Inspection teams need to see inside damaged industrial buildings that people can't safely enter. They need a remote-controlled tracked robot with flippers that drives over rubble, climbs ordinary stairs and carries heavy survey equipment. It must show the operator the way ahead and behind, and have a stop button within easy reach.

The equipment isn't fixed yet, so the robot will be proved with barbell plates: two each of 15, 10 and 5 kg, with a 26 mm bore, up to 320 mm across and 208 mm high when stacked.

A breakdown inside can't be repaired and may block the route. Reliability and simple service therefore matter more than price; this is a premium product.

| Need | Target or limit |
|---|---|
| Yearly volume | 10 |
| Payload | 60 kg |
| Mass without payload | 55 kg at most |
| Width | 550 mm at most |
| Length, flippers folded | 800 mm at most |
| Height with test load | 500 mm at most |
| Stairs, full load | up and down at 40°, 200 mm rise |
| Turning, full load | on the spot, on a 1,000 mm concrete landing |
| Speed on the flat | at least 0.2 m/s |
| Loss of power | stands still on the stairs |
| Supply | on board, rechargeable, 25.9 V nominal |
| Running time | 5 hours of mixed survey duty |
| Surroundings | dust, wet floors, splashes |
| Battery change | hand tools, flippers left on |

# The design

**Staying upright on the stairs**

I size everything for 115 kg: the full 55 kg allowance plus the payload. That is 1,128 N. On a 40° stair, 725 N pulls the robot back down.

Tipping decides the layout. With a 200 mm rise, the step edges lie 200 / sin 40° = 311 mm apart along the slope. Two main tracks with axles 552 mm apart keep the folded robot short. The payload sits 164 mm ahead of the middle, with its centre 287 mm above the floor. If the body's own centre is near the middle and 90 mm up, the whole balances 86 mm forward and 193 mm up. On the climb that point moves back by 193 × tan 40° = 162 mm, to 76 mm behind the middle.

With front flippers alone, the last supporting edge can be as far forward as −276 + 311 = +35 mm, and the robot tips back off it. Rear flippers move that limit to −467 + 311 = −156 mm, which leaves 80 mm in hand. So I need four flippers.

Their 190.5 mm length comes from folding. Both flippers of a side swing in one plane, and when they point at each other about 9 mm remains between their lugs. Flippers 5 mm longer would collide. Raised 60°, a front tip axle stands 240 mm up, above the first step's edge.

Narrow tracks would leave a wide belly to catch on step edges. I wrap each half of the body in a belt 168 mm wide, with only a 44 mm gap for a central spine.

**Two drives in one pulley**

The flippers must turn on the main pulleys' axes, without end and without twisting a cable. Flipper motors in the equipment bays would take battery room and still need a shaft through each pulley. I make each axle hollow and put the flipper drive inside: a gearmotor 43 mm across at most, in a 64 mm bore.

Standing on all four tips with the flippers stretched outward, the front pair carries 668 N, or 668 / 2 × 0.1905 = 64 N m each. A 0.128 N m motor, a 6:1 gearhead at 90% and a 160:1 strain-wave set at 70% give 77 N m. If one front flipper takes the whole front, it needs 127 N m, within the 150 N m peak. A tolerance ring slips at 180 N m, so a fall doesn't go straight into the reducer. The peak and the slip torque both exceed the reducer's 87 N m rating, so its short-term rating must be confirmed.

The swing shaft runs in two bearings 70 mm apart. Two hardened 6 mm dowels join it to the flipper plate. At slip each carries 180 / (2 × 0.015) = 6,000 N, or 212 MPa in shear.

With the axle occupied, the track motor can't be coaxial. It lies across the bay, 99 mm from the rear axle, and drives a 51-tooth ring gear through a 48-tooth pinion. Its torque is 0.6 × 91 × 0.75 × 51/48 × 0.97 = 42 N m, so the two belts pull 1,390 N against 725 N for the slope and about 170 N of sliding friction inside the belts. At the 63 N m peak the tooth force is 63 / 0.051 = 1,235 N. On a 12 mm face of module 2 that bends the tooth at about 125 MPa, moderate for case-hardened 16MnCr5. The same peak puts 61 N m on the gearhead, above its 50 N m rating, so that must be confirmed too. A milled case carries the motor and keeps the grease in. It is dowelled to the spine, as the axle is, so no tooth force passes through sheet metal.

**Belts that stay on**

At peak the main belt pulls 1,040 N through two toothed rims of 26 mm, or 20 N/mm. Between the pulleys it slides on polyethylene strips. A rib inside its outer edge runs between those strips and the side covers. The price is that the robot mustn't be driven with its covers off, because the belt can then walk off sideways.

Each front axle stands on a dovetail slide. A screw draws it forward to about 500 N in each belt run, and two cone-pointed screws wedge it from below. Half the peak pull is 520 N, so at peak the slack run goes loose: before release the tension must be raised, or the teeth shown not to jump.

The flipper belts run on root pulleys bolted to the main pulleys, so they need no motor. Each flipper has a 5 mm 7075 plate outside and a sliding arm inside, which hold the tip axle at both ends. In a loaded turn, a front tip with 334 N on it and a friction coefficient of 1 tilts its wheel with 334 × 0.075 = 25 N m. A double-row angular contact bearing takes that as a couple between its rows.

**Making ten a year**

The spine is two 19 mm halves milled from 6061. Cut from the joint face, their pockets form a closed cable duct. A welded frame would need its axle seats machined after welding anyway. The hollow axles' bases, the drums and the main pulleys' wheels are turned 6061, and the axle noses 7075. Swing shafts are 42CrMo4 with ground seats. Bay pans and covers are 2 mm 5052, cut by laser; the pans are then bent. None of these needs its own tool. The belts do, because their lugs and guide rib belong to this robot, so I accept three rubber moulds. The tail hood and the tray's splash cover are printed in PA12.

The payload deck carries a 25 mm post of 7075. On the stair the plates bend it with 60 × 9.81 × sin 40° × 0.087 = 33 N m, or about 21 MPa. Left loose, the plates could come off on a stair, so a clamping shaft collar 15 mm wide holds them, in the 23 mm of post above the stack.

**Power and wiring**

Seven lithium cells in series give 25.9 V. Two packs of 11.6 Ah hold 601 Wh, which allows an average of 120 W over five hours. All drives at rated torque draw 39 A and would empty them in about 36 minutes. The brief 63 A peak is slightly above the two 30 A battery fuses on the power board together, so it has to stay brief.

All the motors stand still in the body, so no cable crosses a joint. The loom runs through the spine into the axles and up to a tray, which carries the radio, rear camera and stop button. The button opens the contactor and the spring brakes close. A front camera and lamp look forward from the spine.

**Building and repairing it**

The loom goes into one spine half before the other closes it. Then come track drives, axles, flipper drives, pulleys, bays, main belts with the motor covers, flippers, batteries and side covers, and last the tray with its splash cover, and the deck. Ten screws free a side cover past the fitted flippers, and the battery pulls out on a strap. A main belt takes longer: that side's flippers, root pulleys and covers must come off.

**Check against the brief**

- **Volume:** met in choice of process; only the belts need moulds. Not costed.
- **Payload:** the post carries 60 kg by calculation, and so do the drives if the short-term ratings of reducer and track gearhead are confirmed; to be tested.
- **Mass:** estimated at 44 kg against 55 kg; to be weighed.
- **Width:** met, 499 mm over the tip screws.
- **Folded length:** met, 703 mm, or 707 mm with the belts fully taken up.
- **Height:** met, 431 mm to the top of the post.
- **Stairs:** force and balance suffice going up nose first and coming down tail first. Fully loaded, the robot must not descend nose first or climb tail first: either way its balance point moves to 248 mm ahead, while the foremost edge may be only 156 mm ahead. So once the inertial unit reads 10° nose down, the computer is to stop the tracks in the direction that brought the robot there, and leave only the way back free. At the estimated 44 kg the whole then balances 95 + 204 × tan 10° = 131 mm ahead, still 25 mm behind that edge. The price is paid on rubble, where a steeper way down must also be taken tail first and a steeper way up nose first; how much that hinders is to be tested. With its flippers folded or held straight out, the robot stays level at a landing's edge until it is already tipping, so there the stop comes too late and the operator must still back down by the rear camera. That hazard stays open: a sensor at the nose must see the drop and stop the tracks in time. Grip is to be tested.
- **Turning:** not met yet. The folded robot's diagonal is 865 mm, so it fits if it turns about its middle. The payload sits ahead of that and may shift the turning point forward: at the estimated 44 kg the balance point lies 95 mm ahead of the middle, and about it the tail sweeps 2 × √(446² + 238²) = 1,011 mm, too much for the landing. The post must move back; how far has to be worked out against the stair balance and the radio's room, and the tail's swing is to be tested. At a friction coefficient of 1 and with even loading, each belt needs 1,128 × 0.552 / 4 / 0.212 = 734 N. Friction on its strips, at 0.2, adds 113 N. That is above the rated 696 N but below the 1,040 N peak, so it is to be tested. With the flippers flat the same sum exceeds the peak, so they must be folded first.
- **Speed:** met, 0.26 m/s against 0.2 m/s, from 245° a second on a 60.6 mm radius.
- **Loss of power:** met for the drives. Each track needs 22 N m, and a 1 N m motor brake holds about 97 N m through 97:1. Grip is part of the stair test.
- **Supply:** met, 25.9 V.
- **Running time:** to be tested on the real duty.
- **Surroundings:** not met yet, and to be tested. Swing shafts and gear cases have lip seals and the bays have gaskets. The terminal block, the inertial unit and the radio's sockets would lie open in the tray, so a splash cover closes over those three. But the front slides have no seal, and need one that follows their travel. The stop button and rear camera aren't specified as sealed, and must be.
- **Battery change:** met, ten screws a side with the flippers left on but swung clear of the cover.
- **Views:** not met in the dark. There is a camera at each end, but the rear one needs a lamp too.
- **Stop button:** it faces backward from the tail, 218 mm above the floor; its reach is to be tried with users, and the button raised if they find it too low.
- **Reliability:** not shown. The lives of bearings, belts and gears must be worked out, then proved in a loaded endurance run.

**Before release**

The model that follows has neither the post's new place nor the slides' seal yet, and no drop sensor or rear lamp. All five steps hold up its release:

1. Place the post anew and redo the balance sums, the tilt stop's among them.
2. Program the tilt stop, before any loaded stair test.
3. Close the slides against water, and specify a sealed stop button and rear camera.
4. Add the drop sensor and the rear lamp.
5. Raise the main belts' tension, or show that their teeth don't jump at peak pull.

design.py (build123d, millimetres) builds the pieces and their assembly, and ends with product, the parts list, where each made piece names the folder of its shop programs. Its other words: bodies: what moves as one, the first standing still; joins: how the copies of a body hold; joints: a tree, each at 0 in the pose drawn; couples: gears, screws, belts and cables; rolls: how it runs on the floor; cables: drawn only; order: each copy with the way it comes from, and how far; show: about six seconds of the product at work; along: threaded on before the wire is fixed; carries: the load of its use; yearly: how many are made in a year; spec: the ratings, loads, sizes and flows of such a product; drives: what moves each axis; tools: tool points with their payload. Part 1 of 3:

FILE: design.py
"""Six-track survey crawler: two full-width tracks, four tracked flippers and a 60 kg test load."""
import math
from functools import cache

from build123d import *


# Pieces of the running gear have their axis along Z, pointing outboard. A station (*_AT) is a distance from the robot's middle plane.

# Belts and toothed wheels: ISO 5296 H pitch, a lug on every third tooth
PITCH, WHEEL_TEETH, TIP_TEETH = 12.7, 30, 36
WHEEL_R, TIP_R = (teeth * PITCH / math.tau for teeth in (WHEEL_TEETH, TIP_TEETH))
BELT_IN, BELT_OUT, LUG_TOP = -0.7, 3.4, 14.4  # from the cord line
TOOTH_ROOT, TOOTH_TIP, TOOTH_H = 5.6, 3.4, 2.2
WHEEL_D, WHEEL_W = 119.8, 26
GROOVE_DEPTH, GROOVE_W, GROOVE_R = 2.6, 4.2, 2.1  # the roots are rounded for a 4 mm cutter
MAIN_LUGS, REAR_LUGS, FRONT_LUGS = 39, 21, 20
MAIN_AT, MAIN_W = 22, 168
LUG_ROWS = [(0, 25, LUG_TOP), (54, 80, 9), (114, MAIN_W, LUG_TOP)]  # from and to across the belt, top
BAR_TOP, LUG_FOOT, LUG_CREST, LUG_SLANT = 4.6, 12, 5, 3  # a low bar links the three lugs of a row
MAIN_MID = MAIN_AT + MAIN_W / 2
RIB_AT, RIB_W, RIB_H = 184.2, 6.4, 8  # guide rib, between the slide strips and the covers
FLIP_BELT_AT, FLIP_BELT_W = 213, 25.4

# Axes
HALF_BASE = (MAIN_LUGS * 3 - WHEEL_TEETH) * PITCH / 4
AXLE_Z = WHEEL_R + LUG_TOP
FLIPPER_L = 190.5
REAR_RAISE, FRONT_RAISE = 39, 42

# Spine: X runs forward, Y is the height from the axles
SPINE_T, SPINE_SKIN, SPINE_R, SPINE_TOP = 19, 3, 50, 108
LEDGE_X, LEDGE_Y, GLAND_X, GLAND_Z, GLAND_THREAD = 300, 70, 312, 10, 10
CHIN_R, BROW_Y, PORT_YS, PORT_AT = 38, 52, (68, 88), 9.5  # the front end, with its four M12 ports
DUCT_Y, DUCT_FROM, DUCT_TO, RIB_T, ROOM_TOP, WAY_DEPTH = 23.5, -238, 205, 5, 100, 5.5
SPINE_WINDOWS = [(-92, 40), (0, 124), (136, 128)]  # middle, length
SPINE_BOLTS = [(-316, 28), *((s * x, y) for x, y in ((230, 92), (75, 92), (168, -38), (42, -38)) for s in (-1, 1))]
SPINE_DOWELS, SPINE_DOWEL_DEPTH = [(-250, -38), (195, -38)], 10.6
DOWEL_SLOT_L, DOWEL_SLOT_W = 7, 5.04  # for the second dowel of the spine and of each gear case
TRAY_RAIL, DECK_RAIL, RAIL_BOLT_Z = (-268, -215, 16), (50, 215, 268), 10
RISER_X, RISER_D, TAIL_WAY, FRONT_WAY = 130, 16, -198, 185  # cable ways up to the tray, the tail and the front
RISER_LEADS = {"supply": (-3, 2.5, 3), "CAN": (-3, -2.5, 3), "Ethernet": (3, 0, 4)}  # x, y, diameter

# Take-up of the main belts: each front axle stands on a dovetail slide, which a screw draws forward to 500 N a run
MAIN_TAKE_UP = (-1.5, 4)  # back to slide a belt on, and forward
SLIDE_AT, SLIDE_BACK, SLIDE_FRONT, SLIDE_CORNER, SLIDE_PLAY = 8, 54, 42, 14, 0.05
DOVETAIL_Y, DOVETAIL_H, DOVETAIL_R, DOVETAIL_BACK = 42, 7, 16, 65
WEB_BOLTS, LOCK_XS, LOCK_AT, TENSION_AT = [(HALF_BASE + x, s * y) for x, y in ((34, 22), (-36, 28)) for s in (-1, 1)], (-34, 6), 13, 13.5
BRIDGE_H, BRIDGE_T = 22, 6

# Stub axle and flipper drive
PILOT_D, BASE_PCD, DOWEL_R, CABLE_R, CABLE_W, LEAD_SLOT, LEAD_SLOT_AT = 40, 52, 26.5, 27, 10, 21, 66
BASE_AT, BASE_FLOOR, BASE_FLANGE, BASE_END, BASE_D, BASE_BORE, HOUSING_D = 16, 25, 89, 103, 70, 64, 90
BIG_BEARING, BIG_AT = (75, 95, 10), 52  # 6815
HUB_BEARING, HUB_BEARING_AT, END_PLAY = (60, 78, 10), 174, 0.2  # 6812
CUP_BEARING, CUP_BEARING_AT = (50, 65, 7), 151  # 6810
SWING_BEARING, SWING_AT = (40, 52, 7), 221  # 6808
ADAPTER_AT, GEARHEAD_PCD = 100, 35
SPLINE_AT, SPLINE_D, SPLINE_W, SPLINE_PCD = 107, 85, 22, 75  # size 25 strain wave set
FLEX_AT, FLEX_END, FLEX_PCD, FLEX_PILOT = 109, 148, 30, 20
NOSE_AT, NOSE_STEP, NOSE_NECK, NOSE_END = 127, 160, 66, 239
CLUTCH_AT, CLUTCH_STOP, CLUTCH_END, CUP_AT, CUP_END = 145, 166, 178, 149, 181
SLIP_RING, SLIP_AT = (40, 42, 22), 152  # tolerance ring: shaft, bore, width
SHAFT_SEAL, SEAL_AT, FLANGE_PCD = (40, 55, 7), 232, 30
ANGLE_AT, ANGLE_TURN, ANGLE_RING, SOCKET_AT, SOCKET_TURN = 164.5, 45, (49.9, 57, 7), 109.5, -14
FIT, EASY_FIT, PRESS = 0.04, 0.1, 0.02  # off the shaft on close and on large pilots; interference in bearing seats
DOWEL_SLIP = 0.02  # where both dowels bear a flipper's torque, they are pressed into one piece and slide into holes of an oversize reamer in the other

# Main pulley
INNER_AT, OUTER_AT, DRUM_D, DRUM_BORE, SPIGOT_L, SPIGOT_BORE = 48, 154, 115.2, 108, 10, 98
DRUM_AT = INNER_AT + WHEEL_W
HUB_D, HUB_BORE, HUB_END, HUB_SPIGOT, HUB_PCD = 82, 61.5, 210.5, 65, 73

# Track drive: a spur pair in a closed case, whose lid is the spine. X runs forward from the rear axle
MODULE, GEAR_TEETH, PINION_TEETH, GEAR_W, GEAR_BORE, GEAR_PCD, BACKLASH = 2, 51, 48, 12, 74, 85, 0.1
GEAR_END, GEAR_CENTRES = 36.5, MODULE * (GEAR_TEETH + PINION_TEETH) / 2
MOTOR_X = GEAR_CENTRES - HALF_BASE
PINION_BORE, PINION_KEY, PINION_HOLES, PINION_HUB_D, PINION_HUB_W = 14, 5, (29, 24), 26, 4.5
PINION_W = GEAR_W + PINION_HUB_W
CASE_R, CASE_L, CASE_FLOOR, CASE_END, CASE_SEAL = 57, 154, 38, 47, (95, 110, 9)
CASE_LEDGE, CASE_LEDGE_AT, CASE_PAD, CASE_PAD_END, CASE_TAPS, CASE_TAP_AT = 53, 40, (69, 137, 38), 52, (78, 128), 46  # the pans lie on its ledges
CASE_BOLTS, CASE_DOWELS, CASE_BOLT_AT = [(x, s * y) for x, y in ((52, 47), (146, 41)) for s in (-1, 1)], [(53, -34), (53, 34)], 39
MOUNT_PCD, MOUNT_PILOT = 52, 40

# Flippers: X runs from the root to the tip
FLANGE_T, FLANGE_D, ROOT_W, ROOT_WEB = 2, 124, 26, 10
PLATE_AT, PLATE_T, PLATE_R, FRONT_PLATE_R, PLATE_PILOT = 241, 5, 61, 60, 14
PLATE_SHOULDER, PLATE_NOSE = 176, 226
PLATE_WINDOWS, BLOCK_SCREWS, CLAMP_SCREWS = (100, 180, 260), (76, 105), (86, 105)
ARM_AT, ARM_T, ARM_W, ARM_FROM, ARM_TO = 194, 14, 29, 74, 205
BLOCK_FROM, BLOCK_TO, TAKE_UP = 65, 113, 6
JACK_TIP, JACK_ANGLE, JACK_GAP, JACK_LUG, JACK_L = (77, 3), 40, 4, 8, 20  # slanted, so that a straight driver passes the hub
GUIDE_AT, GUIDE_MID, GUIDE_L, GUIDE_DEPTH, GUIDE_LIP, GUIDE_RAMP = 209, 87, 102, 15, 4, 14
GUIDE_PINS, GUIDE_PIN_D, GUIDE_HEAD = [(x, -GUIDE_DEPTH / 2) for x in (-26, 26)], 10, (11.5, 2)
TIP_BEARING, TIP_BEARING_AT = (15, 35, 15.9), 219.1  # 3202: its two angular rows take the side load of a turn
TIP_SHOULDER_AT, TIP_GROOVE, TIP_CLIP_T = TIP_BEARING_AT + TIP_BEARING[2], (37, 1.6), 1.5  # groove and circlip: DIN 472, 35
TIP_AT, TIP_END, TIP_HUB, TIP_LIP, TIP_WINDOWS = 210.5, 240.5, (216, 237.5), 0.7, 7

# Bays: X runs forward, Y is the height from the axles
BAY_X, BAY_Y, BAY_AT, PAN_T, PAN_IN, PAN_OUT = 214.5, 50, 186, 2, 31, 19
PAN_BOLTS, PAN_BOLT_Y = (-82, -45, 45, 82, 130, 156), 26
COVER_AT, COVER_T, COVER_R = 188, 2, 57.5
COVER_BOLTS, COVER_BOLT_Y = (-200, -136, -100, 0, 100, 136, 200), 39
WALL_T, BULKHEAD_X, WALL_SCREW_AT = 6, 118, (68, 132)
WALL_X, WALL_Y, COVER_SEAM = BAY_X - WALL_T / 2, BAY_Y - PAN_T, -BULKHEAD_X
STRIP_AT, STRIP_FROM, STRIP_TO, STRIP_W, STRIP_T = {"inner": 40.5, "outer": 159.5}, {"inner": -120, "outer": -235}, 235, 42, 7.6
BOARD_FROM, DRIVER_L, POWER_L, BOARD_W, BOARD_T, BOARD_R, BOARD_INSET, STANDOFF = 30, 120, 150, 88, 2.4, 2, 5, 8
BATTERY, BATTERY_AT, CRADLE_AT, CRADLE_T, CRADLE_GRIP = (130, 60, 140), 34.5, (50, 120), 20, 0.4

# Tray, deck and load: robot's axes, Z from the top of the spine
RAIL_Z, RAIL_W = AXLE_Z + SPINE_TOP, 92
TRAY_FROM, TRAY_TO, TRAY_T, TRAY_FLOOR, TRAY_WELL = -324, 30, 14, 4, 76
KEYHOLE_X, KEYHOLE_Z, KEYHOLE_D, KEYHOLE_L = 14.5, 6.5, 9, 28
DECK_FROM, DECK_TO, DECK_T = 31, 291, 17  # its front end
POST_Y, POST_D, POST_TOP, POST_FLANGE, POST_FLANGE_T, POST_PCD = 164, 25, 248, 70, 7, 50
HOOD_FROM, HOOD_TO, HOOD_H, HOOD_TOP, HOOD_FOOT, HOOD_WALL = -305, -256, 41, 48, 70, 2.5
HOOD_SCREWS = [(-30, -311), (0, -311), (30, -311), (-32, -250), (32, -250)]
SPLASH_FROM, SPLASH_TO, SPLASH_H, SPLASH_WALL, SPLASH_FOOT, SPLASH_GAP = -205, -75, 37, 2, 3, 0.5  # the cover laps over the radio's rear edge
SPLASH_SCREWS = [(s * 42, y) for s in (-1, 1) for y in (-195, -125)]
COLLAR_D, COLLAR_W = 45, 15
FITTING_X, FITTING_Z = 10.7, 21
RADIO, RADIO_Y, RADIO_SCREWS = (96, 70, 26), -46, [(x, y) for x in (-41, 41) for y in (-25, 25)]
AERIAL_X, AERIAL_Z, AERIAL_L, AERIAL_LEAN, AERIAL_RAKE = -39, 14, 110, 18, 17
IMU_Y, IMU_SCREWS, TERMINAL_Y, TERMINAL_SCREWS, EAR_T = -166, (-17, 17), -108, (-30, 4), 2.5
WEIGHTS = {15: (320, 39), 10: (270, 36), 5: (220, 29)}  # kg: diameter, thickness

THREAD_PITCH = {2: 0.4, 3: 0.5, 4: 0.7, 5: 0.8, 6: 1, 8: 1.25, 12: 1.5}
TAP_DRILL = {2: 1.6, 3: 2.5, 4: 3.3, 5: 4.2, 6: 5, 8: 6.8, 12: 10.5}
CLEARANCE = {2: 2.4, 3: 3.4, 4: 4.5, 5: 5.5, 6: 6.6, 8: 9}
COUNTERBORE = {3: 6, 4: 7.5, 5: 9.5, 6: 11}
CLINCH_HOLE, NUT_HOLE = 7.1, 4.2  # for M4 standoffs and M3 nuts
UP, DOWN = (Align.CENTER, Align.CENTER, Align.MIN), (Align.CENTER, Align.CENTER, Align.MAX)


def polar(r, angle):
    return r * math.cos(math.radians(angle)), r * math.sin(math.radians(angle))


def ring(pcd, count, start=0):
    return [polar(pcd / 2, start + 360 * k / count) for k in range(count)]


def top(z, points):
    """Places on a face that looks along +Z."""
    return [Pos(x, y, z) for x, y in points]


def under(z, points):
    """Places on a face that looks along -Z."""
    return [Pos(x, y, z) * Rot(180, 0, 0) for x, y in points]


def facing(at, way):
    return Plane(at, z_dir=way).location


def drill(places, d, depth):
    with Locations(*places):
        Cylinder(d / 2, depth, align=DOWN, mode=Mode.SUBTRACT)


def tap(places, size, depth):
    drill(places, size, depth)
    drill(places, TAP_DRILL[size], depth + 3 * THREAD_PITCH[size])


def counterbore(places, size, depth, sunk):
    drill(places, CLEARANCE[size], depth)
    drill(places, COUNTERBORE[size], sunk)


def countersink(places, size, depth, sunk=0):
    """For ISO 10642 heads."""
    drill(places, CLEARANCE[size], depth)
    with Locations(*places):
        Cone(size / 2, 1.12 * size + sunk, 0.62 * size + sunk, align=DOWN, mode=Mode.SUBTRACT)


def broken(points):
    """A turned contour of (diameter, station) or (diameter, station, chamfer), with its chamfers worked in."""
    out = []
    for k, (d, z, *edge) in enumerate(points):
        if not edge:
            out.append((d, z))
        for d2, z2, *_ in (points[k - 1], points[(k + 1) % len(points)]) if edge else ():
            share = edge[0] / math.hypot((d2 - d) / 2, z2 - z)
            out.append((d + (d2 - d) * share, z + (z2 - z) * share))
    return out


def contour(outside, inside=None):
    """Both contours from the inboard face outward, with Z from that face."""
    inside = inside or [(0, outside[0][1]), (0, outside[-1][1])]
    return [(d, z - outside[0][1]) for d, z in broken(outside + inside[::-1])]


def half_section(outside, inside=None):
    with BuildSketch(Plane.XZ) as section:
        Polygon(*[(d / 2, z) for d, z in contour(outside, inside)], align=None)
    return section.sketch


def sectors(r1, r2, angles, web, corner):
    """Windows between spokes of even width; angles: (from, to) of each."""
    with BuildSketch() as windows:
        for a, b in angles:
            with BuildSketch(mode=Mode.PRIVATE) as one:
                Circle(r2)
                Circle(r1, mode=Mode.SUBTRACT)
                Polygon((0, 0), polar(3 * r2, a), polar(3 * r2, b), align=None, mode=Mode.INTERSECT)
                for spoke in (a, b):
                    Rectangle(4 * r2, web, rotation=spoke, mode=Mode.SUBTRACT)
                fillet(one.vertices(), corner)
            add(one.sketch)
    return windows.sketch


# ---- Belts

def slope(tip_r):
    """Angle between a flipper's axis and the straight runs of its belt."""
    return math.degrees(math.asin((tip_r - WHEEL_R) / FLIPPER_L))


def loop(span, tip_r, out):
    """The face inside a belt, out from its cord line, round a wheel at the origin and another at span."""
    a, r1, r2 = 90 + slope(tip_r), WHEEL_R + out, tip_r + out
    (x1, y1), (x2, y2) = polar(r1, a), polar(r2, a)
    with BuildSketch() as face:
        with BuildLine():
            ThreePointArc((x1, y1), (-r1, 0), (x1, -y1))
            Line((x1, -y1), (span + x2, -y2))
            ThreePointArc((span + x2, -y2), (span + r2, 0), (span + x2, y2))
            Line((span + x2, y2), (x1, y1))
        make_face()
    return face.sketch


def along_belt(span, tip_r, count, first=0):
    """Even places along the cord line with Y pointing out of the belt, from first mm past the root's apex."""
    lean = slope(tip_r)
    root, run, tip = WHEEL_R * math.radians(90 - lean), span * math.cos(math.radians(lean)), tip_r * math.radians(90 + lean)
    half, places = root + run + tip, []
    for k in range(count):
        s = (first + 2 * half * k / count + half) % (2 * half) - half
        way, s = math.copysign(1, s), abs(s)
        angle = 180 - math.degrees(min(s, root) / WHEEL_R + max(s - root - run, 0) / tip_r)
        share = min(max((s - root) / run, 0), 1)
        x, y = polar(WHEEL_R + (tip_r - WHEEL_R) * share, angle)
        places.append(Location((x + span * share, way * y, 0), way * angle - 90))
    return places


def band(span, tip_r, outer=BELT_OUT, inner=BELT_IN):
    loops = [loop(span, tip_r, out) for out in (outer, inner)]
    with BuildSketch() as face:
        add(loops[0])
        add(loops[1], mode=Mode.SUBTRACT)
    return face.sketch


def carcass(span, tip_r, lugs, first=0):
    plain = band(span, tip_r)
    with BuildSketch() as face:
        add(plain)
        with Locations(*along_belt(span, tip_r, 3 * lugs, first)):
            Polygon((-TOOTH_TIP / 2, BELT_IN - TOOTH_H), (TOOTH_TIP / 2, BELT_IN - TOOTH_H), (TOOTH_ROOT / 2 + 0.1, BELT_IN + 0.2), (-TOOTH_ROOT / 2 - 0.1, BELT_IN + 0.2), align=None)
    return face.sketch


MAIN_SPAN = 2 * HALF_BASE


@cache
def make_main_belt():
    rows = along_belt(MAIN_SPAN, WHEEL_R, MAIN_LUGS)
    plain, toothed, ridge = band(MAIN_SPAN, WHEEL_R), carcass(MAIN_SPAN, WHEEL_R, MAIN_LUGS), band(MAIN_SPAN, WHEEL_R, 0, BELT_IN - RIB_H)
    with BuildPart() as rib:
        extrude(ridge, RIB_W)
        chamfer([e for f in rib.faces().filter_by(Plane.XY) for e in f.inner_wires()[0].edges()], 1.5)
    with BuildPart() as lug:
        with BuildSketch():
            Polygon((-LUG_FOOT / 2, BELT_OUT - 1), (LUG_FOOT / 2, BELT_OUT - 1), (LUG_CREST / 2, LUG_TOP), (-LUG_CREST / 2, LUG_TOP), align=None)
        extrude(amount=MAIN_W)
        with BuildSketch(Plane.YZ):
            Polygon((0, MAIN_W), (0, 0), *[p for a, b, high in LUG_ROWS for p in ((BAR_TOP, a), (high, a + LUG_SLANT), (high, b - LUG_SLANT), (BAR_TOP, b))], align=None)
        extrude(amount=LUG_FOOT, both=True, mode=Mode.INTERSECT)
    with BuildPart() as belt:
        extrude(plain, MAIN_W)
        extrude(toothed, RIB_AT - MAIN_AT)
        add([*(place * lug.part for place in rows), Pos(0, 0, RIB_AT - RIB_W / 2 - MAIN_AT) * rib.part])
    return belt.part


def flipper_belt(tip_r, lugs, first):
    with BuildSketch() as lug:
        with BuildLine():
            Polyline((-11, BELT_OUT - 1), (-11, 1), (11, 1), (11, BELT_OUT - 1))
            RadiusArc((11, BELT_OUT - 1), (1.5, LUG_TOP), 17)
            Line((1.5, LUG_TOP), (-1.5, LUG_TOP))
            RadiusArc((-1.5, LUG_TOP), (-11, BELT_OUT - 1), 17)
        make_face()
    toothed = carcass(FLIPPER_L, tip_r, lugs, first)
    with BuildPart() as belt:
        with BuildSketch():
            add(toothed)
            with Locations(*along_belt(FLIPPER_L, tip_r, lugs, first)):
                add(lug.sketch)
        extrude(amount=FLIP_BELT_W)
    return belt.part


TOOTH_ANGLE = 360 / WHEEL_TEETH


@cache
def make_rear_belt():
    return flipper_belt(TIP_R, REAR_LUGS, PITCH * (-REAR_RAISE / TOOTH_ANGLE % 1))


@cache
def make_front_belt():
    return flipper_belt(WHEEL_R, FRONT_LUGS, PITCH * ((FRONT_RAISE / TOOTH_ANGLE - 0.5) % 1))


# ---- Spine

SPINE_END, CASE_FRONT = HALF_BASE + SPINE_R, CASE_L - HALF_BASE
BAY_BOLTS = [(x, s * PAN_BOLT_Y) for x in PAN_BOLTS for s in (-1, 1)]
BASE_BOLTS, BASE_DOWELS = ring(BASE_PCD, 6, 30), [polar(DOWEL_R, s * 120) for s in (-1, 1)]


def at_tail(points):
    """Places about the rear axle, in the spine's axes."""
    return [(x - HALF_BASE, y) for x, y in points]


def rectangles(bounds, mode=Mode.ADD):
    for x0, x1, y0, y1 in bounds:
        with Locations(((x0 + x1) / 2, (y0 + y1) / 2)):
            Rectangle(x1 - x0, y1 - y0, mode=mode)


def spine_outline():
    with BuildSketch() as face:
        Polygon((-HALF_BASE, -CASE_R), (CASE_FRONT + 6, -CASE_R), (CASE_FRONT + 26, -SPINE_R), (SPINE_END, -SPINE_R), (SPINE_END, BROW_Y), (LEDGE_X, BROW_Y), (LEDGE_X, SPINE_TOP),
                (-LEDGE_X, SPINE_TOP), (-LEDGE_X, LEDGE_Y), (-SPINE_END, LEDGE_Y), (-SPINE_END, 0), align=None)
        with Locations((-HALF_BASE, 0)):
            Circle(CASE_R)
        fillet(face.vertices().group_by(Axis.X)[-1].sort_by(Axis.Y)[0], CHIN_R)
        fillet(face.vertices().filter_by(lambda v: 1 < v.Y < BROW_Y - 1 or v.Y < 0 and CASE_FRONT < v.X < 0), 12)
        fillet(face.vertices().filter_by_position(Axis.Y, BROW_Y - 1, SPINE_TOP + 1), 3.2)
    return face.sketch


def inside_corners(pocket):
    """The corners of a pocket that a cutter leaves round."""
    return [v for v in pocket.vertices() if sum(any(f.is_inside((v.X + x, v.Y + y, v.Z)) for f in pocket.faces()) for x, y in ring(1, 8, 22.5)) < 4]


def spine_pockets():
    # The cable duct and the rooms above and below it
    rib, crescent, front = DUCT_Y + RIB_T, sectors(38, 52, [(160, 285)], 2, 4.2), FRONT_WAY - 11
    with BuildSketch() as face:
        rectangles([(DUCT_FROM, DUCT_TO, -DUCT_Y, DUCT_Y), (10 - HALF_BASE, 0, -6.5, 6.5), (TAIL_WAY - 12, TAIL_WAY + 12, 0, 40), (-RISER_X, 34 - RISER_X, 0, 40), (front, DUCT_TO, 0, ROOM_TOP),
                    (-153, -3, rib, ROOM_TOP), (3, front - 6, rib, ROOM_TOP), (front, 290, 58, ROOM_TOP),
                    (TAIL_WAY - 12, -159, rib, ROOM_TOP), (-290, -159, 56, ROOM_TOP), (-290, -234, 40, ROOM_TOP), (-320, -280, 40, 61),
                    *((a, b, -45, -rib) for a, b in ((-212, -180), (-118, -92), (-32, 32), (92, 120)))])
        rectangles([(x - 8, x + 8, y - 8, SPINE_TOP) for x, y in SPINE_BOLTS if y > LEDGE_Y], Mode.SUBTRACT)
        rectangles([(x - 8, x + 8, DUCT_Y, y + 8) for x, y in at_tail(CASE_BOLTS[-1:])], Mode.SUBTRACT)
        with Locations(*BAY_BOLTS):
            Circle(5, mode=Mode.SUBTRACT)
        fillet(inside_corners(face), 4.2)
        add(crescent.moved(Pos(-HALF_BASE, 0)))
    return face.sketch


def spine_ways():
    # Shallow cable ways: up to the tray, to the tail glands and to the front axle
    with BuildSketch() as face:
        rectangles([(-RISER_X - 8, -RISER_X + 8, ROOM_TOP - 6, SPINE_TOP + 6), (-242, TAIL_WAY - 4, 41, 53), (DUCT_TO - 6, HALF_BASE - 10, -6.5, 6.5)])
    return face.sketch


def spine_windows():
    with BuildSketch() as face:
        for x, length in SPINE_WINDOWS:
            with Locations((x, 0)):
                RectangleRounded(length, 34, 8)
    return face.sketch


def keyhole(bore, reach, travel=0):
    """An axle's bore with a notch at its side: the plugs pass the bore, and their leads then lie in the notch."""
    with BuildSketch() as face:
        SlotOverall(bore + travel, bore) if travel else Circle(bore / 2)
        with Locations((reach / 2, 0)):
            SlotOverall(reach, CABLE_W)
    return face.sketch


def slide_window():
    back, forward = MAIN_TAKE_UP
    return keyhole(30, 45, forward - back).moved(Pos(HALF_BASE + (back + forward) / 2, 0) * Rot(0, 0, 180))


def dowel_slot(dowels):
    """Of two dowels the first stands in a reamed hole; the second lies in this slot, which points at the first and only stops the turn."""
    (x1, y1), (x2, y2) = dowels
    with BuildSketch() as face:
        with Locations((x2, y2)):
            SlotOverall(DOWEL_SLOT_L, DOWEL_SLOT_W, rotation=math.degrees(math.atan2(y2 - y1, x2 - x1)))
    return face.sketch


def dovetail_section(inset=0):
    length = DOVETAIL_BACK + SPINE_R + 2 * DOVETAIL_R
    with BuildSketch(Plane.XY.offset(SLIDE_AT + inset)) as face:
        with Locations((HALF_BASE - DOVETAIL_BACK + length / 2, 0)):
            RectangleRounded(length - 2 * inset, 2 * (DOVETAIL_Y - inset), DOVETAIL_R - inset)
    return face.sketch


CABLE_NOTCH, BASE_NOTCH = CABLE_R + CABLE_W / 2 + 1, CABLE_R + CABLE_W / 2 - 0.5
DOWEL_HOLES, CASE_DOWEL_DEPTH = at_tail(CASE_DOWELS[:1]) + SPINE_DOWELS[:1], 8.6
RAIL_TAPS = [facing((x, SPINE_TOP, RAIL_BOLT_Z), (0, 1, 0)) for x in TRAY_RAIL + DECK_RAIL]
GLAND_TAP = facing((-GLAND_X, LEDGE_Y, GLAND_Z), (0, 1, 0))
PORTS = [facing((LEDGE_X, y, PORT_AT), (1, 0, 0)) for y in PORT_YS]
LOCKS = [facing((HALF_BASE + x, -SPINE_R, LOCK_AT), (0, -1, 0)) for x in LOCK_XS]


@cache
def spine_half():
    """The right half, without the screws and the second dowel that join the two."""
    outline, pockets, ways, windows, slot = spine_outline(), spine_pockets(), spine_ways(), spine_windows(), dowel_slot(at_tail(CASE_DOWELS))
    holes, floor, neck = [keyhole(PILOT_D, CABLE_NOTCH).moved(Pos(-HALF_BASE, 0)), slide_window()], dovetail_section(), dovetail_section(DOVETAIL_H)
    with BuildPart() as half:
        extrude(outline, SPINE_T, dir=(0, 0, 1))
        extrude(pockets, SPINE_T - SPINE_SKIN, dir=(0, 0, 1), mode=Mode.SUBTRACT)
        extrude(ways, WAY_DEPTH, mode=Mode.SUBTRACT)
        for through in (windows, *holes):
            extrude(through, SPINE_T, dir=(0, 0, 1), mode=Mode.SUBTRACT)
        extrude(floor, DOVETAIL_H, taper=45, mode=Mode.SUBTRACT)
        extrude(neck, SPINE_T, mode=Mode.SUBTRACT)
        drill(top(SPINE_T, at_tail(BASE_DOWELS)), 5 + DOWEL_SLIP, SPINE_T)
        drill(top(SPINE_T, DOWEL_HOLES), 5, SPINE_T)
        extrude(slot.moved(Pos(0, 0, SPINE_T)), -CASE_DOWEL_DEPTH, mode=Mode.SUBTRACT)
        tap(top(SPINE_T, at_tail(BASE_BOLTS)), 6, SPINE_T)
        tap(top(SPINE_T, BAY_BOLTS + at_tail(CASE_BOLTS)), 5, SPINE_T)
        drill(RAIL_TAPS, 5, SPINE_TOP - ROOM_TOP + 2)
        drill(LOCKS, 6, SPINE_R - DOVETAIL_Y + DOVETAIL_H + 1)
        drill([GLAND_TAP, *PORTS], 12, 14)
    return half.part


@cache
def make_right_spine_half():
    body, slot = spine_half(), dowel_slot(SPINE_DOWELS)
    with BuildPart() as half:
        add(body)
        extrude(slot, SPINE_DOWEL_DEPTH, mode=Mode.SUBTRACT)
        counterbore(top(SPINE_T, SPINE_BOLTS), 5, SPINE_T, 9)
        countersink(top(SLIDE_AT, WEB_BOLTS), 5, SLIDE_AT)
    return half.part


@cache
def make_left_spine_half():
    body = spine_half()
    with BuildPart() as half:
        add(body)
        drill(top(SPINE_T, SPINE_DOWELS[1:]), 5, SPINE_T)
        drill(top(SPINE_T, SPINE_BOLTS) + top(SLIDE_AT, WEB_BOLTS), 5, SPINE_T)
        mirror(about=Plane.YZ, mode=Mode.REPLACE)
    return half.part


SLIDE_T, SLIDE_NECK, SLIDE_Y = SPINE_T - SLIDE_AT, DOVETAIL_Y - DOVETAIL_H - 0.2, DOVETAIL_Y - 1.4
TENSION_THREAD = 16.5


def slide_outline():
    with BuildSketch() as face:
        rectangles([(-SLIDE_FRONT, SLIDE_BACK, -SLIDE_Y, SLIDE_Y)])
        chamfer(face.vertices(), SLIDE_CORNER)
    return face.sketch


@cache
def make_axle_slide():  # X points to the robot's middle
    outline, bore, flank = slide_outline(), keyhole(PILOT_D, CABLE_NOTCH), DOVETAIL_Y - SLIDE_PLAY
    with BuildPart() as slide:
        extrude(outline, SLIDE_T)
        with BuildSketch(Plane.YZ):
            half = [(flank, 0), (SLIDE_NECK, flank - SLIDE_NECK), (SLIDE_NECK, SLIDE_T)]
            Polygon(*half, *[(-y, z) for y, z in half[::-1]], align=None)
        extrude(amount=SLIDE_BACK, both=True, mode=Mode.INTERSECT)
        extrude(bore, SLIDE_T, mode=Mode.SUBTRACT)
        tap(top(SLIDE_T, BASE_BOLTS), 6, SLIDE_T)
        drill(top(SLIDE_T, BASE_DOWELS), 5 + DOWEL_SLIP, SLIDE_T)
        tap([facing((-SLIDE_FRONT, 0, TENSION_AT - SLIDE_AT), (-1, 0, 0))], 5, TENSION_THREAD)
    return slide.part


TENSION_SCREWS = [(s * TENSION_AT, 0) for s in (-1, 1)]


@cache
def make_tension_bridge():
    with BuildPart() as bridge:
        with BuildSketch():
            RectangleRounded(2 * SPINE_T + 3, BRIDGE_H, 4)
        extrude(amount=BRIDGE_T)
        drill(top(BRIDGE_T, TENSION_SCREWS), CLEARANCE[5], BRIDGE_T)
    return bridge.part


# ---- Stub axle and flipper drive

# The main pulley's bearings are pressed into its wheels, and slide on the axle up to a shoulder each
BIG_END, BIG_SEAT = BIG_AT + BIG_BEARING[2], BIG_BEARING[0] - PRESS / 2
BASE_OUT = [(PILOT_D - FIT, BASE_AT, 0.5), (PILOT_D - FIT, SPINE_T), (BASE_D, SPINE_T, 0.5), (BASE_D, BIG_AT - 1), (BIG_SEAT, BIG_AT - 1, 0.8), (BIG_SEAT, BIG_END), (80, BIG_END), (80, BIG_END + 3),
            (BASE_D, BIG_END + 3), (BASE_D, BASE_FLANGE), (HOUSING_D, BASE_FLANGE), (HOUSING_D, BASE_END, 0.5)]
BASE_IN = [(34, BASE_AT), (34, BASE_FLOOR), (BASE_BORE, BASE_FLOOR), (BASE_BORE, BASE_END, 0.5)]
SPLINE_BOLTS = ring(SPLINE_PCD, 8, 22.5)


def lead_slot():
    """The way of the leads from inside the axle to their plugs outside it."""
    with BuildSketch() as face:
        rectangles([(BASE_BORE / 2 - 10, HOUSING_D / 2 + 8, -LEAD_SLOT / 2, LEAD_SLOT / 2)])
    return face.sketch


@cache
def make_axle_base():
    floor, end, notch, slot = BASE_FLOOR - BASE_AT, BASE_END - BASE_AT, keyhole(BASE_IN[0][0], BASE_NOTCH), lead_slot()
    with BuildPart() as base:
        revolve(half_section(BASE_OUT, BASE_IN), Axis.Z)
        drill(top(floor, BASE_BOLTS), CLEARANCE[6], floor)
        drill(top(floor, BASE_DOWELS), 5, floor)
        extrude(notch, floor, mode=Mode.SUBTRACT)
        tap(top(end, SPLINE_BOLTS), 4, 9.5)
        extrude(slot.moved(Pos(0, 0, end)), LEAD_SLOT_AT - BASE_END, mode=Mode.SUBTRACT)
    return base.part


def plain_ring(outer, bore, width):
    with BuildPart() as plain:
        with BuildSketch():
            Circle(outer / 2)
            Circle(bore / 2, mode=Mode.SUBTRACT)
        extrude(amount=width)
    return plain.part


TIP_SPACER = (19, 15.1, TIP_BEARING_AT - ARM_AT - ARM_T)


@cache
def make_tip_spacer():
    return plain_ring(*TIP_SPACER)


ADAPTER_OUT = [(BASE_BORE - FIT, ADAPTER_AT, 0.5), (BASE_BORE - FIT, BASE_END), (HOUSING_D, BASE_END), (HOUSING_D, SPLINE_AT + 2)]
ADAPTER_IN = [(28, ADAPTER_AT, 0.5), (28, SPLINE_AT), (SPLINE_D, SPLINE_AT), (SPLINE_D, SPLINE_AT + 2, 0.5)]


@cache
def make_motor_adapter():
    face = SPLINE_AT - ADAPTER_AT
    with BuildPart() as adapter:
        revolve(half_section(ADAPTER_OUT, ADAPTER_IN), Axis.Z)
        drill(top(face, SPLINE_BOLTS), CLEARANCE[4], face)
        countersink(top(face, ring(GEARHEAD_PCD, 4, 45)), 4, face)
    return adapter.part


# The swing shaft's bearings, 70 mm apart, are pressed on it, and slide in the nose up to a shoulder each
CUP_BEARING_END, SWING_END, HUB_SEAT = CUP_BEARING_AT + CUP_BEARING[2], SWING_AT + SWING_BEARING[2], HUB_BEARING[0] - PRESS / 2
NOSE_OUT = [(HOUSING_D, NOSE_AT), (HOUSING_D, NOSE_STEP, 0.5), (NOSE_NECK, NOSE_STEP), (NOSE_NECK, HUB_BEARING_AT - END_PLAY), (HUB_SEAT, HUB_BEARING_AT - END_PLAY), (HUB_SEAT, 185), (59.5, 186),
            (59.5, NOSE_END, 0.5)]
NOSE_IN = [(SPLINE_D, NOSE_AT, 0.5), (SPLINE_D, SPLINE_AT + SPLINE_W), (66, SPLINE_AT + SPLINE_W), (66, CUP_BEARING_AT - 1), (CUP_BEARING[1], CUP_BEARING_AT), (CUP_BEARING[1], CUP_BEARING_END),
           (61, CUP_BEARING_END), (61, 169), (53, 172), (53, SWING_AT - 3), (49, SWING_AT - 3), (49, SWING_AT), (SWING_BEARING[1], SWING_AT), (SWING_BEARING[1], SWING_END + 0.5, 0.5),
           (53.5, SWING_END + 0.5), (53.5, SEAL_AT), (SHAFT_SEAL[1], SEAL_AT), (SHAFT_SEAL[1], NOSE_END, 0.5)]
NOSE_FLUTES, FLUTE_D = [polar(46, 45 * k) for k in range(8) if 45 * k != ANGLE_TURN], 20
HEAD_SCREW_R, HEAD_SNOUT, HEAD_THREAD = 38, 6, 7
HEAD_WINDOW = facing((*polar(NOSE_NECK / 2, ANGLE_TURN), ANGLE_AT - NOSE_AT), (*polar(1, ANGLE_TURN), 0))


@cache
def make_axle_nose():
    step = NOSE_STEP - NOSE_AT
    with BuildPart() as nose:
        revolve(half_section(NOSE_OUT, NOSE_IN), Axis.Z)
        drill(top(step, SPLINE_BOLTS), CLEARANCE[4], step)
        drill(top(step, NOSE_FLUTES), FLUTE_D, step)
        tap(top(step, [polar(HEAD_SCREW_R, ANGLE_TURN)]), 3, HEAD_THREAD)
        drill([HEAD_WINDOW], HEAD_SNOUT + 0.2, 4)
    return nose.part


# The hub runs in the shaft's cup on a land and a spigot, ground true with the flexspline's pilot; a shoulder screw keeps it there while the ring slips
CLUTCH_FIT, SLIP_END = 0.015, SLIP_AT + SLIP_RING[2]
CUP_FLOOR = SLIP_END + 0.3
CLUTCH_OUT = [(FLEX_PILOT - CLUTCH_FIT, CLUTCH_AT, 0.5), (FLEX_PILOT - CLUTCH_FIT, FLEX_END), (SLIP_RING[1] - CLUTCH_FIT, FLEX_END), (SLIP_RING[1] - CLUTCH_FIT, SLIP_AT), (SLIP_RING[0], SLIP_AT),
              (SLIP_RING[0], SLIP_END, 1), (FLEX_PILOT - CLUTCH_FIT, SLIP_END), (FLEX_PILOT - CLUTCH_FIT, CLUTCH_END, 0.5)]
CLUTCH_IN = [(14, CLUTCH_AT), (14, CLUTCH_STOP + 0.05), (8.2, CLUTCH_STOP + 0.05), (8.2, CLUTCH_END)]
FLEX_BOLTS, FLEX_THREAD = ring(FLEX_PCD, 8), 11.5


@cache
def make_clutch_hub():
    with BuildPart() as hub:
        revolve(half_section(CLUTCH_OUT, CLUTCH_IN), Axis.Z)
        tap(under(FLEX_END - CLUTCH_AT, FLEX_BOLTS), 6, FLEX_THREAD)
    return hub.part


CUP_D, SHAFT_D, SHAFT_WAIST, RING_GROOVE = CUP_BEARING[0] + PRESS, SWING_BEARING[0] + PRESS, 28, (37.5, 1.85)  # groove: DIN 471, 40
SHAFT_OUT = [(54, CUP_AT, 0.3), (54, CUP_BEARING_AT), (CUP_D, CUP_BEARING_AT), (CUP_D, CUP_BEARING_END + 0.5), (49.8, CUP_BEARING_END + 1), (49.8, CUP_END, 1), (SHAFT_WAIST, CUP_END), (SHAFT_WAIST, SWING_AT - 1),
             (SHAFT_D, SWING_AT - 1), (SHAFT_D, SWING_END), (RING_GROOVE[0], SWING_END), (RING_GROOVE[0], SWING_END + RING_GROOVE[1]), (SHAFT_D - FIT, SWING_END + RING_GROOVE[1]),
             (SHAFT_D - FIT, PLATE_AT, 0.8), (PLATE_PILOT - FIT, PLATE_AT), (PLATE_PILOT - FIT, PLATE_AT + PLATE_T, 0.5)]
SHAFT_IN = [(SLIP_RING[1], CUP_AT, 0.5), (SLIP_RING[1], CUP_FLOOR), (FLEX_PILOT, CUP_FLOOR, 0.3), (FLEX_PILOT, CLUTCH_END), (0, CLUTCH_END), (0, PLATE_AT + PLATE_T)]
SHAFT_THREAD, ROOT_THREAD, ROOT_DOWEL, ROOT_DOWEL_DEPTH = 12.5, 10.5, (6, 14), 9.6
ROOT_DOWEL_BORE = ROOT_DOWEL[0] - PRESS  # P7 for ISO 8734 pins: this fit alone keeps them in
ROOT_BOLTS, ROOT_DOWELS = ring(FLANGE_PCD, 2, 30) + ring(FLANGE_PCD, 2, -30), [polar(FLANGE_PCD / 2, a) for a in (90, 260)]  # one dowel stands 10 degrees off, so a flipper fits one way only


@cache
def make_swing_shaft():
    face = PLATE_AT - CUP_AT
    with BuildPart() as shaft:
        revolve(half_section(SHAFT_OUT, SHAFT_IN), Axis.Z)
        tap(under(CLUTCH_END - CUP_AT, [(0, 0)]), 6, SHAFT_THREAD)
        tap(top(face, ROOT_BOLTS), 5, ROOT_THREAD)
        drill(top(face, ROOT_DOWELS), ROOT_DOWEL_BORE, ROOT_DOWEL_DEPTH)
    return shaft.part


# ---- Pulleys and gears

def grooves():
    """Tooth spaces of a 30-tooth H pulley."""
    floor, flare = WHEEL_D / 2 - GROOVE_DEPTH, 4 * math.tan(math.radians(20))
    with BuildSketch() as one:
        Polygon((floor, -GROOVE_W / 2), (floor + 4, -GROOVE_W / 2 - flare), (floor + 4, GROOVE_W / 2 + flare), (floor, GROOVE_W / 2), align=None)
        fillet(one.vertices().group_by(Axis.X)[0], GROOVE_R)
    with BuildSketch() as spaces:
        with PolarLocations(0, WHEEL_TEETH):
            add(one.sketch)
    return spaces.sketch


def drum_screws(z, sunk=0):
    """Six radial places on the drum's outside."""
    return [facing((x * (DRUM_D / 2 - sunk), y * (DRUM_D / 2 - sunk), z), (x, y, 0)) for x, y in ring(2, 6, 30)]


DRUM_SCREW_AT, DRUM_SCREW_SUNK, DRUM_SPIGOT = (DRUM_AT + 6, OUTER_AT - 6), 0.2, DRUM_BORE - EASY_FIT
BIG_BORE, HUB_BEARING_BORE = BIG_BEARING[1] - PRESS, HUB_BEARING[1] - PRESS
WHEEL_OUT = [(DRUM_SPIGOT, DRUM_AT), (DRUM_SPIGOT, DRUM_AT + SPIGOT_L, 0.5)]
WHEEL_IN = [(90, BIG_AT - 1.5), (90, BIG_AT), (BIG_BORE, BIG_AT), (BIG_BORE, BIG_END + 0.5, 0.5), (SPIGOT_BORE, BIG_END + 0.5), (SPIGOT_BORE, DRUM_AT + SPIGOT_L)]
INNER_FROM, GEAR_BOLTS = GEAR_END - 3, ring(GEAR_PCD, 6, 30)
INNER_OUT = [(GEAR_BORE - FIT, INNER_FROM, 0.3), (GEAR_BORE - FIT, GEAR_END), (CASE_SEAL[0], GEAR_END, 0.8), (CASE_SEAL[0], INNER_AT), (WHEEL_D, INNER_AT), (WHEEL_D, DRUM_AT), *WHEEL_OUT]
INNER_IN = [(BASE_D + 1, INNER_FROM), (BASE_D + 1, BIG_AT - 1.5), *WHEEL_IN]


@cache
def make_inner_wheel():
    spaces = grooves()
    with BuildPart() as wheel:
        revolve(half_section(INNER_OUT, INNER_IN), Axis.Z)
        extrude(spaces.moved(Pos(0, 0, INNER_AT - INNER_FROM)), WHEEL_W, mode=Mode.SUBTRACT)
        tap(under(GEAR_END - INNER_FROM, GEAR_BOLTS), 4, 9.5)
        drill(drum_screws(DRUM_SCREW_AT[0] - INNER_FROM), 4, 10)
    return wheel.part


IDLER_OUT = [(DRUM_D, MAIN_AT, 0.5), (DRUM_D, DRUM_AT), *WHEEL_OUT]
IDLER_IN = [(109, MAIN_AT), (109, BIG_AT - 3), (90, BIG_AT - 3), *WHEEL_IN[1:]]


@cache
def make_idler_wheel():
    with BuildPart() as wheel:
        revolve(half_section(IDLER_OUT, IDLER_IN), Axis.Z)
        drill(drum_screws(DRUM_SCREW_AT[0] - MAIN_AT), 4, 10)
    return wheel.part


DRUM_WAIST, DRUM_WAIST_D = (104, 140), 112
DRUM_OUT = [(DRUM_D, DRUM_AT), (DRUM_D, DRUM_WAIST[0]), *((DRUM_WAIST_D, z) for z in DRUM_WAIST), (DRUM_D, DRUM_WAIST[1]), (DRUM_D, OUTER_AT)]
DRUM_IN = [(DRUM_BORE, DRUM_AT, 0.3), (DRUM_BORE, OUTER_AT, 0.3)]


@cache
def make_drum():
    with BuildPart() as drum:
        revolve(half_section(DRUM_OUT, DRUM_IN), Axis.Z)
        countersink([place for z in DRUM_SCREW_AT for place in drum_screws(z - DRUM_AT)], 4, 5, DRUM_SCREW_SUNK)
    return drum.part


OUTER_FROM, OUTER_END, HUB_BEARING_END, HUB_BOLTS = OUTER_AT - SPIGOT_L, OUTER_AT + WHEEL_W, HUB_BEARING_AT + HUB_BEARING[2], ring(HUB_PCD, 6, 30)
OUTER_OUT = [(DRUM_SPIGOT, OUTER_FROM, 0.5), (DRUM_SPIGOT, OUTER_AT), (WHEEL_D, OUTER_AT), (WHEEL_D, OUTER_END), (88, OUTER_END), (88, COVER_AT - 1), (HUB_D, COVER_AT - 1), (HUB_D, HUB_END, 0.5),
             (HUB_SPIGOT - EASY_FIT, HUB_END), (HUB_SPIGOT - EASY_FIT, HUB_END + 5, 0.3)]
OUTER_IN = [(SPIGOT_BORE, OUTER_FROM), (SPIGOT_BORE, OUTER_AT + 1), (106, OUTER_AT + 1), (106, HUB_BEARING_AT - 1), (HUB_BEARING_BORE, HUB_BEARING_AT - 1, 0.5),
            (HUB_BEARING_BORE, HUB_BEARING_END), (74, HUB_BEARING_END), (74, HUB_BEARING_END + 1), (HUB_BORE, HUB_BEARING_END + 1), (HUB_BORE, HUB_END + 5)]


@cache
def make_outer_wheel():
    spaces = grooves()
    with BuildPart() as wheel:
        revolve(half_section(OUTER_OUT, OUTER_IN), Axis.Z)
        extrude(spaces.moved(Pos(0, 0, SPIGOT_L)), WHEEL_W, mode=Mode.SUBTRACT)
        drill(drum_screws(DRUM_SCREW_AT[1] - OUTER_FROM), 4, 10)
        tap(top(HUB_END - OUTER_FROM, HUB_BOLTS), 4, 9.5)
    return wheel.part


def case_outline():
    with BuildSketch() as face:
        Circle(CASE_R)
        rectangles([(0, CASE_L, -CASE_R, CASE_R)])
        chamfer(face.vertices().group_by(Axis.X)[-1], 4)
    return face.sketch


def case_chamber():
    with BuildSketch() as face:
        for x, teeth in ((0, GEAR_TEETH), (GEAR_CENTRES, PINION_TEETH)):
            with Locations((x, 0)):
                Circle(MODULE * (teeth + 3) / 2)
        fillet(face.vertices().filter_by(lambda v: abs(v.Y) > 1), 2)
    return face.sketch


CASE_Y, MOUNT_BOLTS = WALL_Y - 0.1, [(GEAR_CENTRES + x, y) for x, y in ring(MOUNT_PCD, 4, 45)]
CASE_THREAD = 7.5


def case_sides(x0, x1, y0, y1):
    with BuildSketch() as face:
        rectangles([(x0, x1, y0, y1), (x0, x1, -y1, -y0)])
    return face.sketch


def case_ledges():
    sides = case_sides(CASE_LEDGE, CASE_L + 10, CASE_Y, CASE_R + 10)
    with BuildSketch(Plane.XY.offset(CASE_LEDGE_AT - SPINE_T)) as face:
        add(sides)
        fillet(face.vertices(), 6.2)
    return face.sketch


@cache
def make_gear_case():  # a third filled with grease
    floor, end = CASE_FLOOR - SPINE_T, CASE_END - SPINE_T
    outline, chamber, pads, ledges = case_outline(), case_chamber(), case_sides(*CASE_PAD, CASE_Y), case_ledges()
    with BuildPart() as case:
        extrude(outline, end)
        extrude(pads, CASE_PAD_END - SPINE_T)
        extrude(chamber, floor, dir=(0, 0, 1), mode=Mode.SUBTRACT)
        extrude(ledges, end, mode=Mode.SUBTRACT)
        drill(top(end, [(0, 0)]), CASE_SEAL[1], CASE_SEAL[2])
        drill(top(end, [(GEAR_CENTRES, 0)]), MOUNT_PILOT, end)
        chamfer(case.edges().filter_by(GeomType.CIRCLE).filter_by(lambda e: e.is_closed and abs(e.center().Z - end) < 0.1), 0.4)
        countersink(under(floor, MOUNT_BOLTS), 5, end - floor)
        counterbore(top(end, CASE_BOLTS), 5, end, CASE_END - CASE_BOLT_AT)
        drill(under(0, CASE_DOWELS), 5, CASE_DOWEL_DEPTH)
        tap([facing((x, s * CASE_Y, CASE_TAP_AT - SPINE_T), (0, s, 0)) for x in CASE_TAPS for s in (-1, 1)], 4, CASE_THREAD)
    return case.part


def spur(teeth):
    """Involute outline, 20 degrees, with a tooth on +X."""
    pitch, pressure = MODULE * teeth / 2, math.radians(20)
    base, root, tip = pitch * math.cos(pressure), pitch - 1.25 * MODULE, pitch + MODULE
    involute = lambda r: math.tan(a := math.acos(base / r)) - a
    half = lambda r: math.degrees((math.pi * MODULE / 2 - BACKLASH) / (2 * pitch) + involute(pitch) - involute(r))
    with BuildSketch() as face:
        with BuildLine():
            for k in range(teeth):
                mid = 360 * k / teeth
                for way in (-1, 1):
                    ThreePointArc(*[polar(r, mid + way * half(r)) for r in (root, pitch - 0.4, tip)])
                Line(polar(tip, mid - half(tip)), polar(tip, mid + half(tip)))
                Line(polar(root, mid + half(root)), polar(root, mid + 360 / teeth - half(root)))
        make_face()
        fillet(face.vertices().filter_by(lambda v: math.hypot(v.X, v.Y) < root + 0.1), 0.26 * MODULE)
    return face.sketch


@cache
def make_ring_gear():
    with BuildPart() as gear:
        extrude(spur(GEAR_TEETH), GEAR_W, dir=(0, 0, 1))
        drill(top(GEAR_W, [(0, 0)]), GEAR_BORE, GEAR_W)
        chamfer(gear.edges().filter_by(GeomType.CIRCLE).filter_by(lambda e: e.is_closed), 0.5)
        countersink(top(GEAR_W, GEAR_BOLTS), 4, GEAR_W)
    return gear.part


KEY_TOP, KEY_CORNER = PINION_BORE / 2 + 2.3, 0.5  # DIN 6885, 5 x 5


@cache
def make_pinion():
    with BuildPart() as pinion:
        extrude(spur(PINION_TEETH).moved(Pos(0, 0, PINION_HUB_W)), GEAR_W, dir=(0, 0, 1))
        Cylinder(PINION_HUB_D / 2, PINION_HUB_W, align=UP)
        drill(top(PINION_W, [(0, 0)]), PINION_BORE, PINION_W)
        rims = pinion.edges().filter_by(GeomType.CIRCLE).filter_by(lambda e: e.is_closed).group_by(Axis.Z)
        chamfer(rims[0] + rims[-1], 0.5)
        fillet(pinion.edges().filter_by(GeomType.CIRCLE).filter_by(lambda e: e.is_closed and abs(e.center().Z - PINION_HUB_W) < 0.1), 0.8)
        with BuildSketch():
            RectangleRounded(KEY_TOP, PINION_KEY, KEY_CORNER, align=(Align.MIN, Align.CENTER))
        extrude(amount=PINION_W, mode=Mode.SUBTRACT)
        drill(top(PINION_W, ring(2 * PINION_HOLES[0], 6, 30)), PINION_HOLES[1], GEAR_W)
    return pinion.part

# ---- Flippers

def root_windows():
    return sectors(42, 51, [(30 + 60 * k, 90 + 60 * k) for k in range(6)], 8, 4.2)


ROOT_AT = HUB_END + FLANGE_T
ROOT_OUT = [(WHEEL_D, ROOT_AT), (WHEEL_D, ROOT_AT + ROOT_W)]
ROOT_IN = [(HUB_SPIGOT, ROOT_AT, 0.5), (HUB_SPIGOT, ROOT_AT + ROOT_WEB), (106, ROOT_AT + ROOT_WEB), (106, ROOT_AT + ROOT_W, 0.5)]


@cache
def make_root_pulley():
    with BuildPart() as pulley:
        revolve(half_section(ROOT_OUT, ROOT_IN), Axis.Z)
        extrude(grooves(), ROOT_W, mode=Mode.SUBTRACT)
        extrude(root_windows(), ROOT_WEB, mode=Mode.SUBTRACT)
        drill(top(ROOT_WEB, HUB_BOLTS), CLEARANCE[4], ROOT_WEB)
    return pulley.part


@cache
def make_root_flange():
    with BuildPart() as flange:
        Cylinder(FLANGE_D / 2, FLANGE_T, align=UP)
        drill(top(FLANGE_T, [(0, 0)]), HUB_SPIGOT + 0.3, FLANGE_T)
        extrude(root_windows(), FLANGE_T, mode=Mode.SUBTRACT)
        drill(top(FLANGE_T, HUB_BOLTS), CLEARANCE[4], FLANGE_T)
    return flange.part


def guide_places(tip_r):
    """Where the two guides of a flipper lie: the origin under the belt's teeth, Y pointing out of the belt."""
    lean = slope(tip_r)
    return [Rot(0, 0, s * lean) * Pos(GUIDE_MID, s * (WHEEL_R + BELT_IN - TOOTH_H - 0.1), 0) * Rot(0, 0, 90 - 90 * s) for s in (1, -1)]


def plate_screws(tip_r):
    """To the swing shaft, the block and the guides' pins."""
    return ROOT_BOLTS + [(x, 0) for x in BLOCK_SCREWS] + [tuple((place * Pos(*pin)).position)[:2] for place in guide_places(tip_r) for pin in GUIDE_PINS]


def flipper_plate(outline, tip_r):
    windows = sectors(27, 51, [(a - 40, a + 40) for a in PLATE_WINDOWS], 12, 4.2)
    with BuildPart() as plate:
        extrude(outline, PLATE_T, dir=(0, 0, 1))
        extrude(windows, PLATE_T, mode=Mode.SUBTRACT)
        drill(top(PLATE_T, [(0, 0)]), PLATE_PILOT, PLATE_T)
        drill(top(PLATE_T, ROOT_DOWELS), ROOT_DOWEL[0] + DOWEL_SLIP, PLATE_T)
        countersink(top(PLATE_T, plate_screws(tip_r)), 5, PLATE_T)
        with BuildSketch():
            with Locations((FLIPPER_L, 0)):
                SlotCenterToCenter(TAKE_UP, CLEARANCE[6])
        extrude(amount=PLATE_T, mode=Mode.SUBTRACT)
    return plate.part


@cache
def make_rear_plate():
    with BuildSketch() as outline:
        with BuildLine():
            Polyline((0, -PLATE_R), (PLATE_SHOULDER, -PLATE_R - 2), (PLATE_NOSE, 0), (PLATE_SHOULDER, PLATE_R + 2), (0, PLATE_R))
            ThreePointArc((0, PLATE_R), (-PLATE_R, 0), (0, -PLATE_R))
        make_face()
        fillet(outline.vertices().filter_by_position(Axis.X, PLATE_SHOULDER - 1, PLATE_NOSE + 1), 20)
    return flipper_plate(outline.sketch, TIP_R)


@cache
def make_front_plate():
    with BuildSketch() as outline:
        with Locations((FLIPPER_L / 2, 0)):
            SlotCenterToCenter(FLIPPER_L, 2 * FRONT_PLATE_R)
    return flipper_plate(outline.sketch, WHEEL_R)


AXLE_SEAT, ARM_SUNK = 4, 4.5


def arm_pocket():
    with BuildSketch(Plane.XY.offset(ARM_T)) as face:
        with Locations(((BLOCK_TO + FLIPPER_L) / 2 - 5, 0)):
            RectangleRounded(52, ARM_W - 8, 5)
    return face.sketch


JACK = Pos(*JACK_TIP) * Rot(0, 0, 180 - JACK_ANGLE)  # X runs from the jack screw's tip to its socket


def ahead_of_jack(start, end, back):
    """A bar as wide as the arm, cut square to the jack screw so far back from its tip."""
    with BuildSketch() as face:
        rectangles([(start, end, -ARM_W / 2, ARM_W / 2)])
        with Locations(JACK * Pos(back, 0)):
            Rectangle(60, 90, align=(Align.MIN, Align.CENTER), mode=Mode.SUBTRACT)
    return face.sketch


def arm_outline():
    return ahead_of_jack(ARM_FROM, ARM_TO, 0)


def block_outline():
    return ahead_of_jack(BLOCK_FROM, BLOCK_TO, JACK_GAP + JACK_LUG)


@cache
def make_flipper_arm():
    outline = arm_outline()
    with BuildPart() as arm:
        extrude(outline, ARM_T, dir=(0, 0, 1))
        for width, depth in ((CLEARANCE[5], ARM_T), (COUNTERBORE[5], ARM_SUNK)):
            with BuildSketch():
                with Locations(*[(x, 0) for x in CLAMP_SCREWS]):
                    SlotCenterToCenter(TAKE_UP, width)
            extrude(amount=depth, mode=Mode.SUBTRACT)
        extrude(arm_pocket(), 3 - ARM_T, mode=Mode.SUBTRACT)
        drill(top(ARM_T, [(FLIPPER_L, 0)]), TIP_BEARING[0], AXLE_SEAT)
        counterbore(under(0, [(FLIPPER_L, 0)]), 6, ARM_T, 4)
    return arm.part


BLOCK_H, BLOCK_THREAD = PLATE_AT - ARM_AT, 12


def jack_place(back):
    return JACK * Pos(back, 0, ARM_T / 2) * Rot(0, 90, 0)


@cache
def make_flipper_block():
    outline, seat = block_outline(), ahead_of_jack(BLOCK_FROM, BLOCK_TO, JACK_GAP)
    with BuildPart() as block:
        extrude(outline, BLOCK_H, dir=(0, 0, 1))
        extrude(seat, ARM_T, dir=(0, 0, 1), mode=Mode.SUBTRACT)
        tap(top(BLOCK_H, [(x, 0) for x in BLOCK_SCREWS]) + under(ARM_T, [(x, 0) for x in CLAMP_SCREWS]), 5, BLOCK_THREAD)
        drill([jack_place(JACK_GAP + JACK_LUG)], 4, JACK_LUG)
    return block.part


GUIDE_W = PLATE_AT - GUIDE_AT
GUIDE_CHANNEL = (FLIP_BELT_AT - GUIDE_AT - 0.4, FLIP_BELT_W + 0.8)


def guide_outline():
    """Its lips stay under the belt's back and run out in ramps, so that a stair's edge slides over them."""
    end = GUIDE_L / 2
    half = [(end - 20, -GUIDE_DEPTH), (end, -4), (end, 0), (end - GUIDE_RAMP, GUIDE_LIP)]
    with BuildSketch() as face:
        Polygon(*half, *[(-x, y) for x, y in half[::-1]], align=None)
    return face.sketch


@cache
def make_belt_guide():
    with BuildPart() as guide:
        extrude(guide_outline(), GUIDE_W)
        with Locations((0, 0, GUIDE_CHANNEL[0])):
            Box(GUIDE_L, GUIDE_LIP, GUIDE_CHANNEL[1], align=(Align.CENTER, Align.MIN, Align.MIN), mode=Mode.SUBTRACT)
        drill(under(0, GUIDE_PINS), GUIDE_PIN_D, GUIDE_W)
        drill(under(0, GUIDE_PINS), GUIDE_HEAD[0] + 0.5, GUIDE_HEAD[1])
    return guide.part


PIN_OUT, PIN_THREAD = [(GUIDE_HEAD[0], GUIDE_AT, 0.3), (GUIDE_HEAD[0], GUIDE_AT + GUIDE_HEAD[1]), (GUIDE_PIN_D - 0.2, GUIDE_AT + GUIDE_HEAD[1]), (GUIDE_PIN_D - 0.2, PLATE_AT, 0.3)], 12


@cache
def make_guide_pin():  # screwed to the plate metal to metal, so the plastic bears no clamp
    with BuildPart() as pin:
        revolve(half_section(PIN_OUT), Axis.Z)
        tap(top(GUIDE_W, [(0, 0)]), 5, PIN_THREAD)
    return pin.part
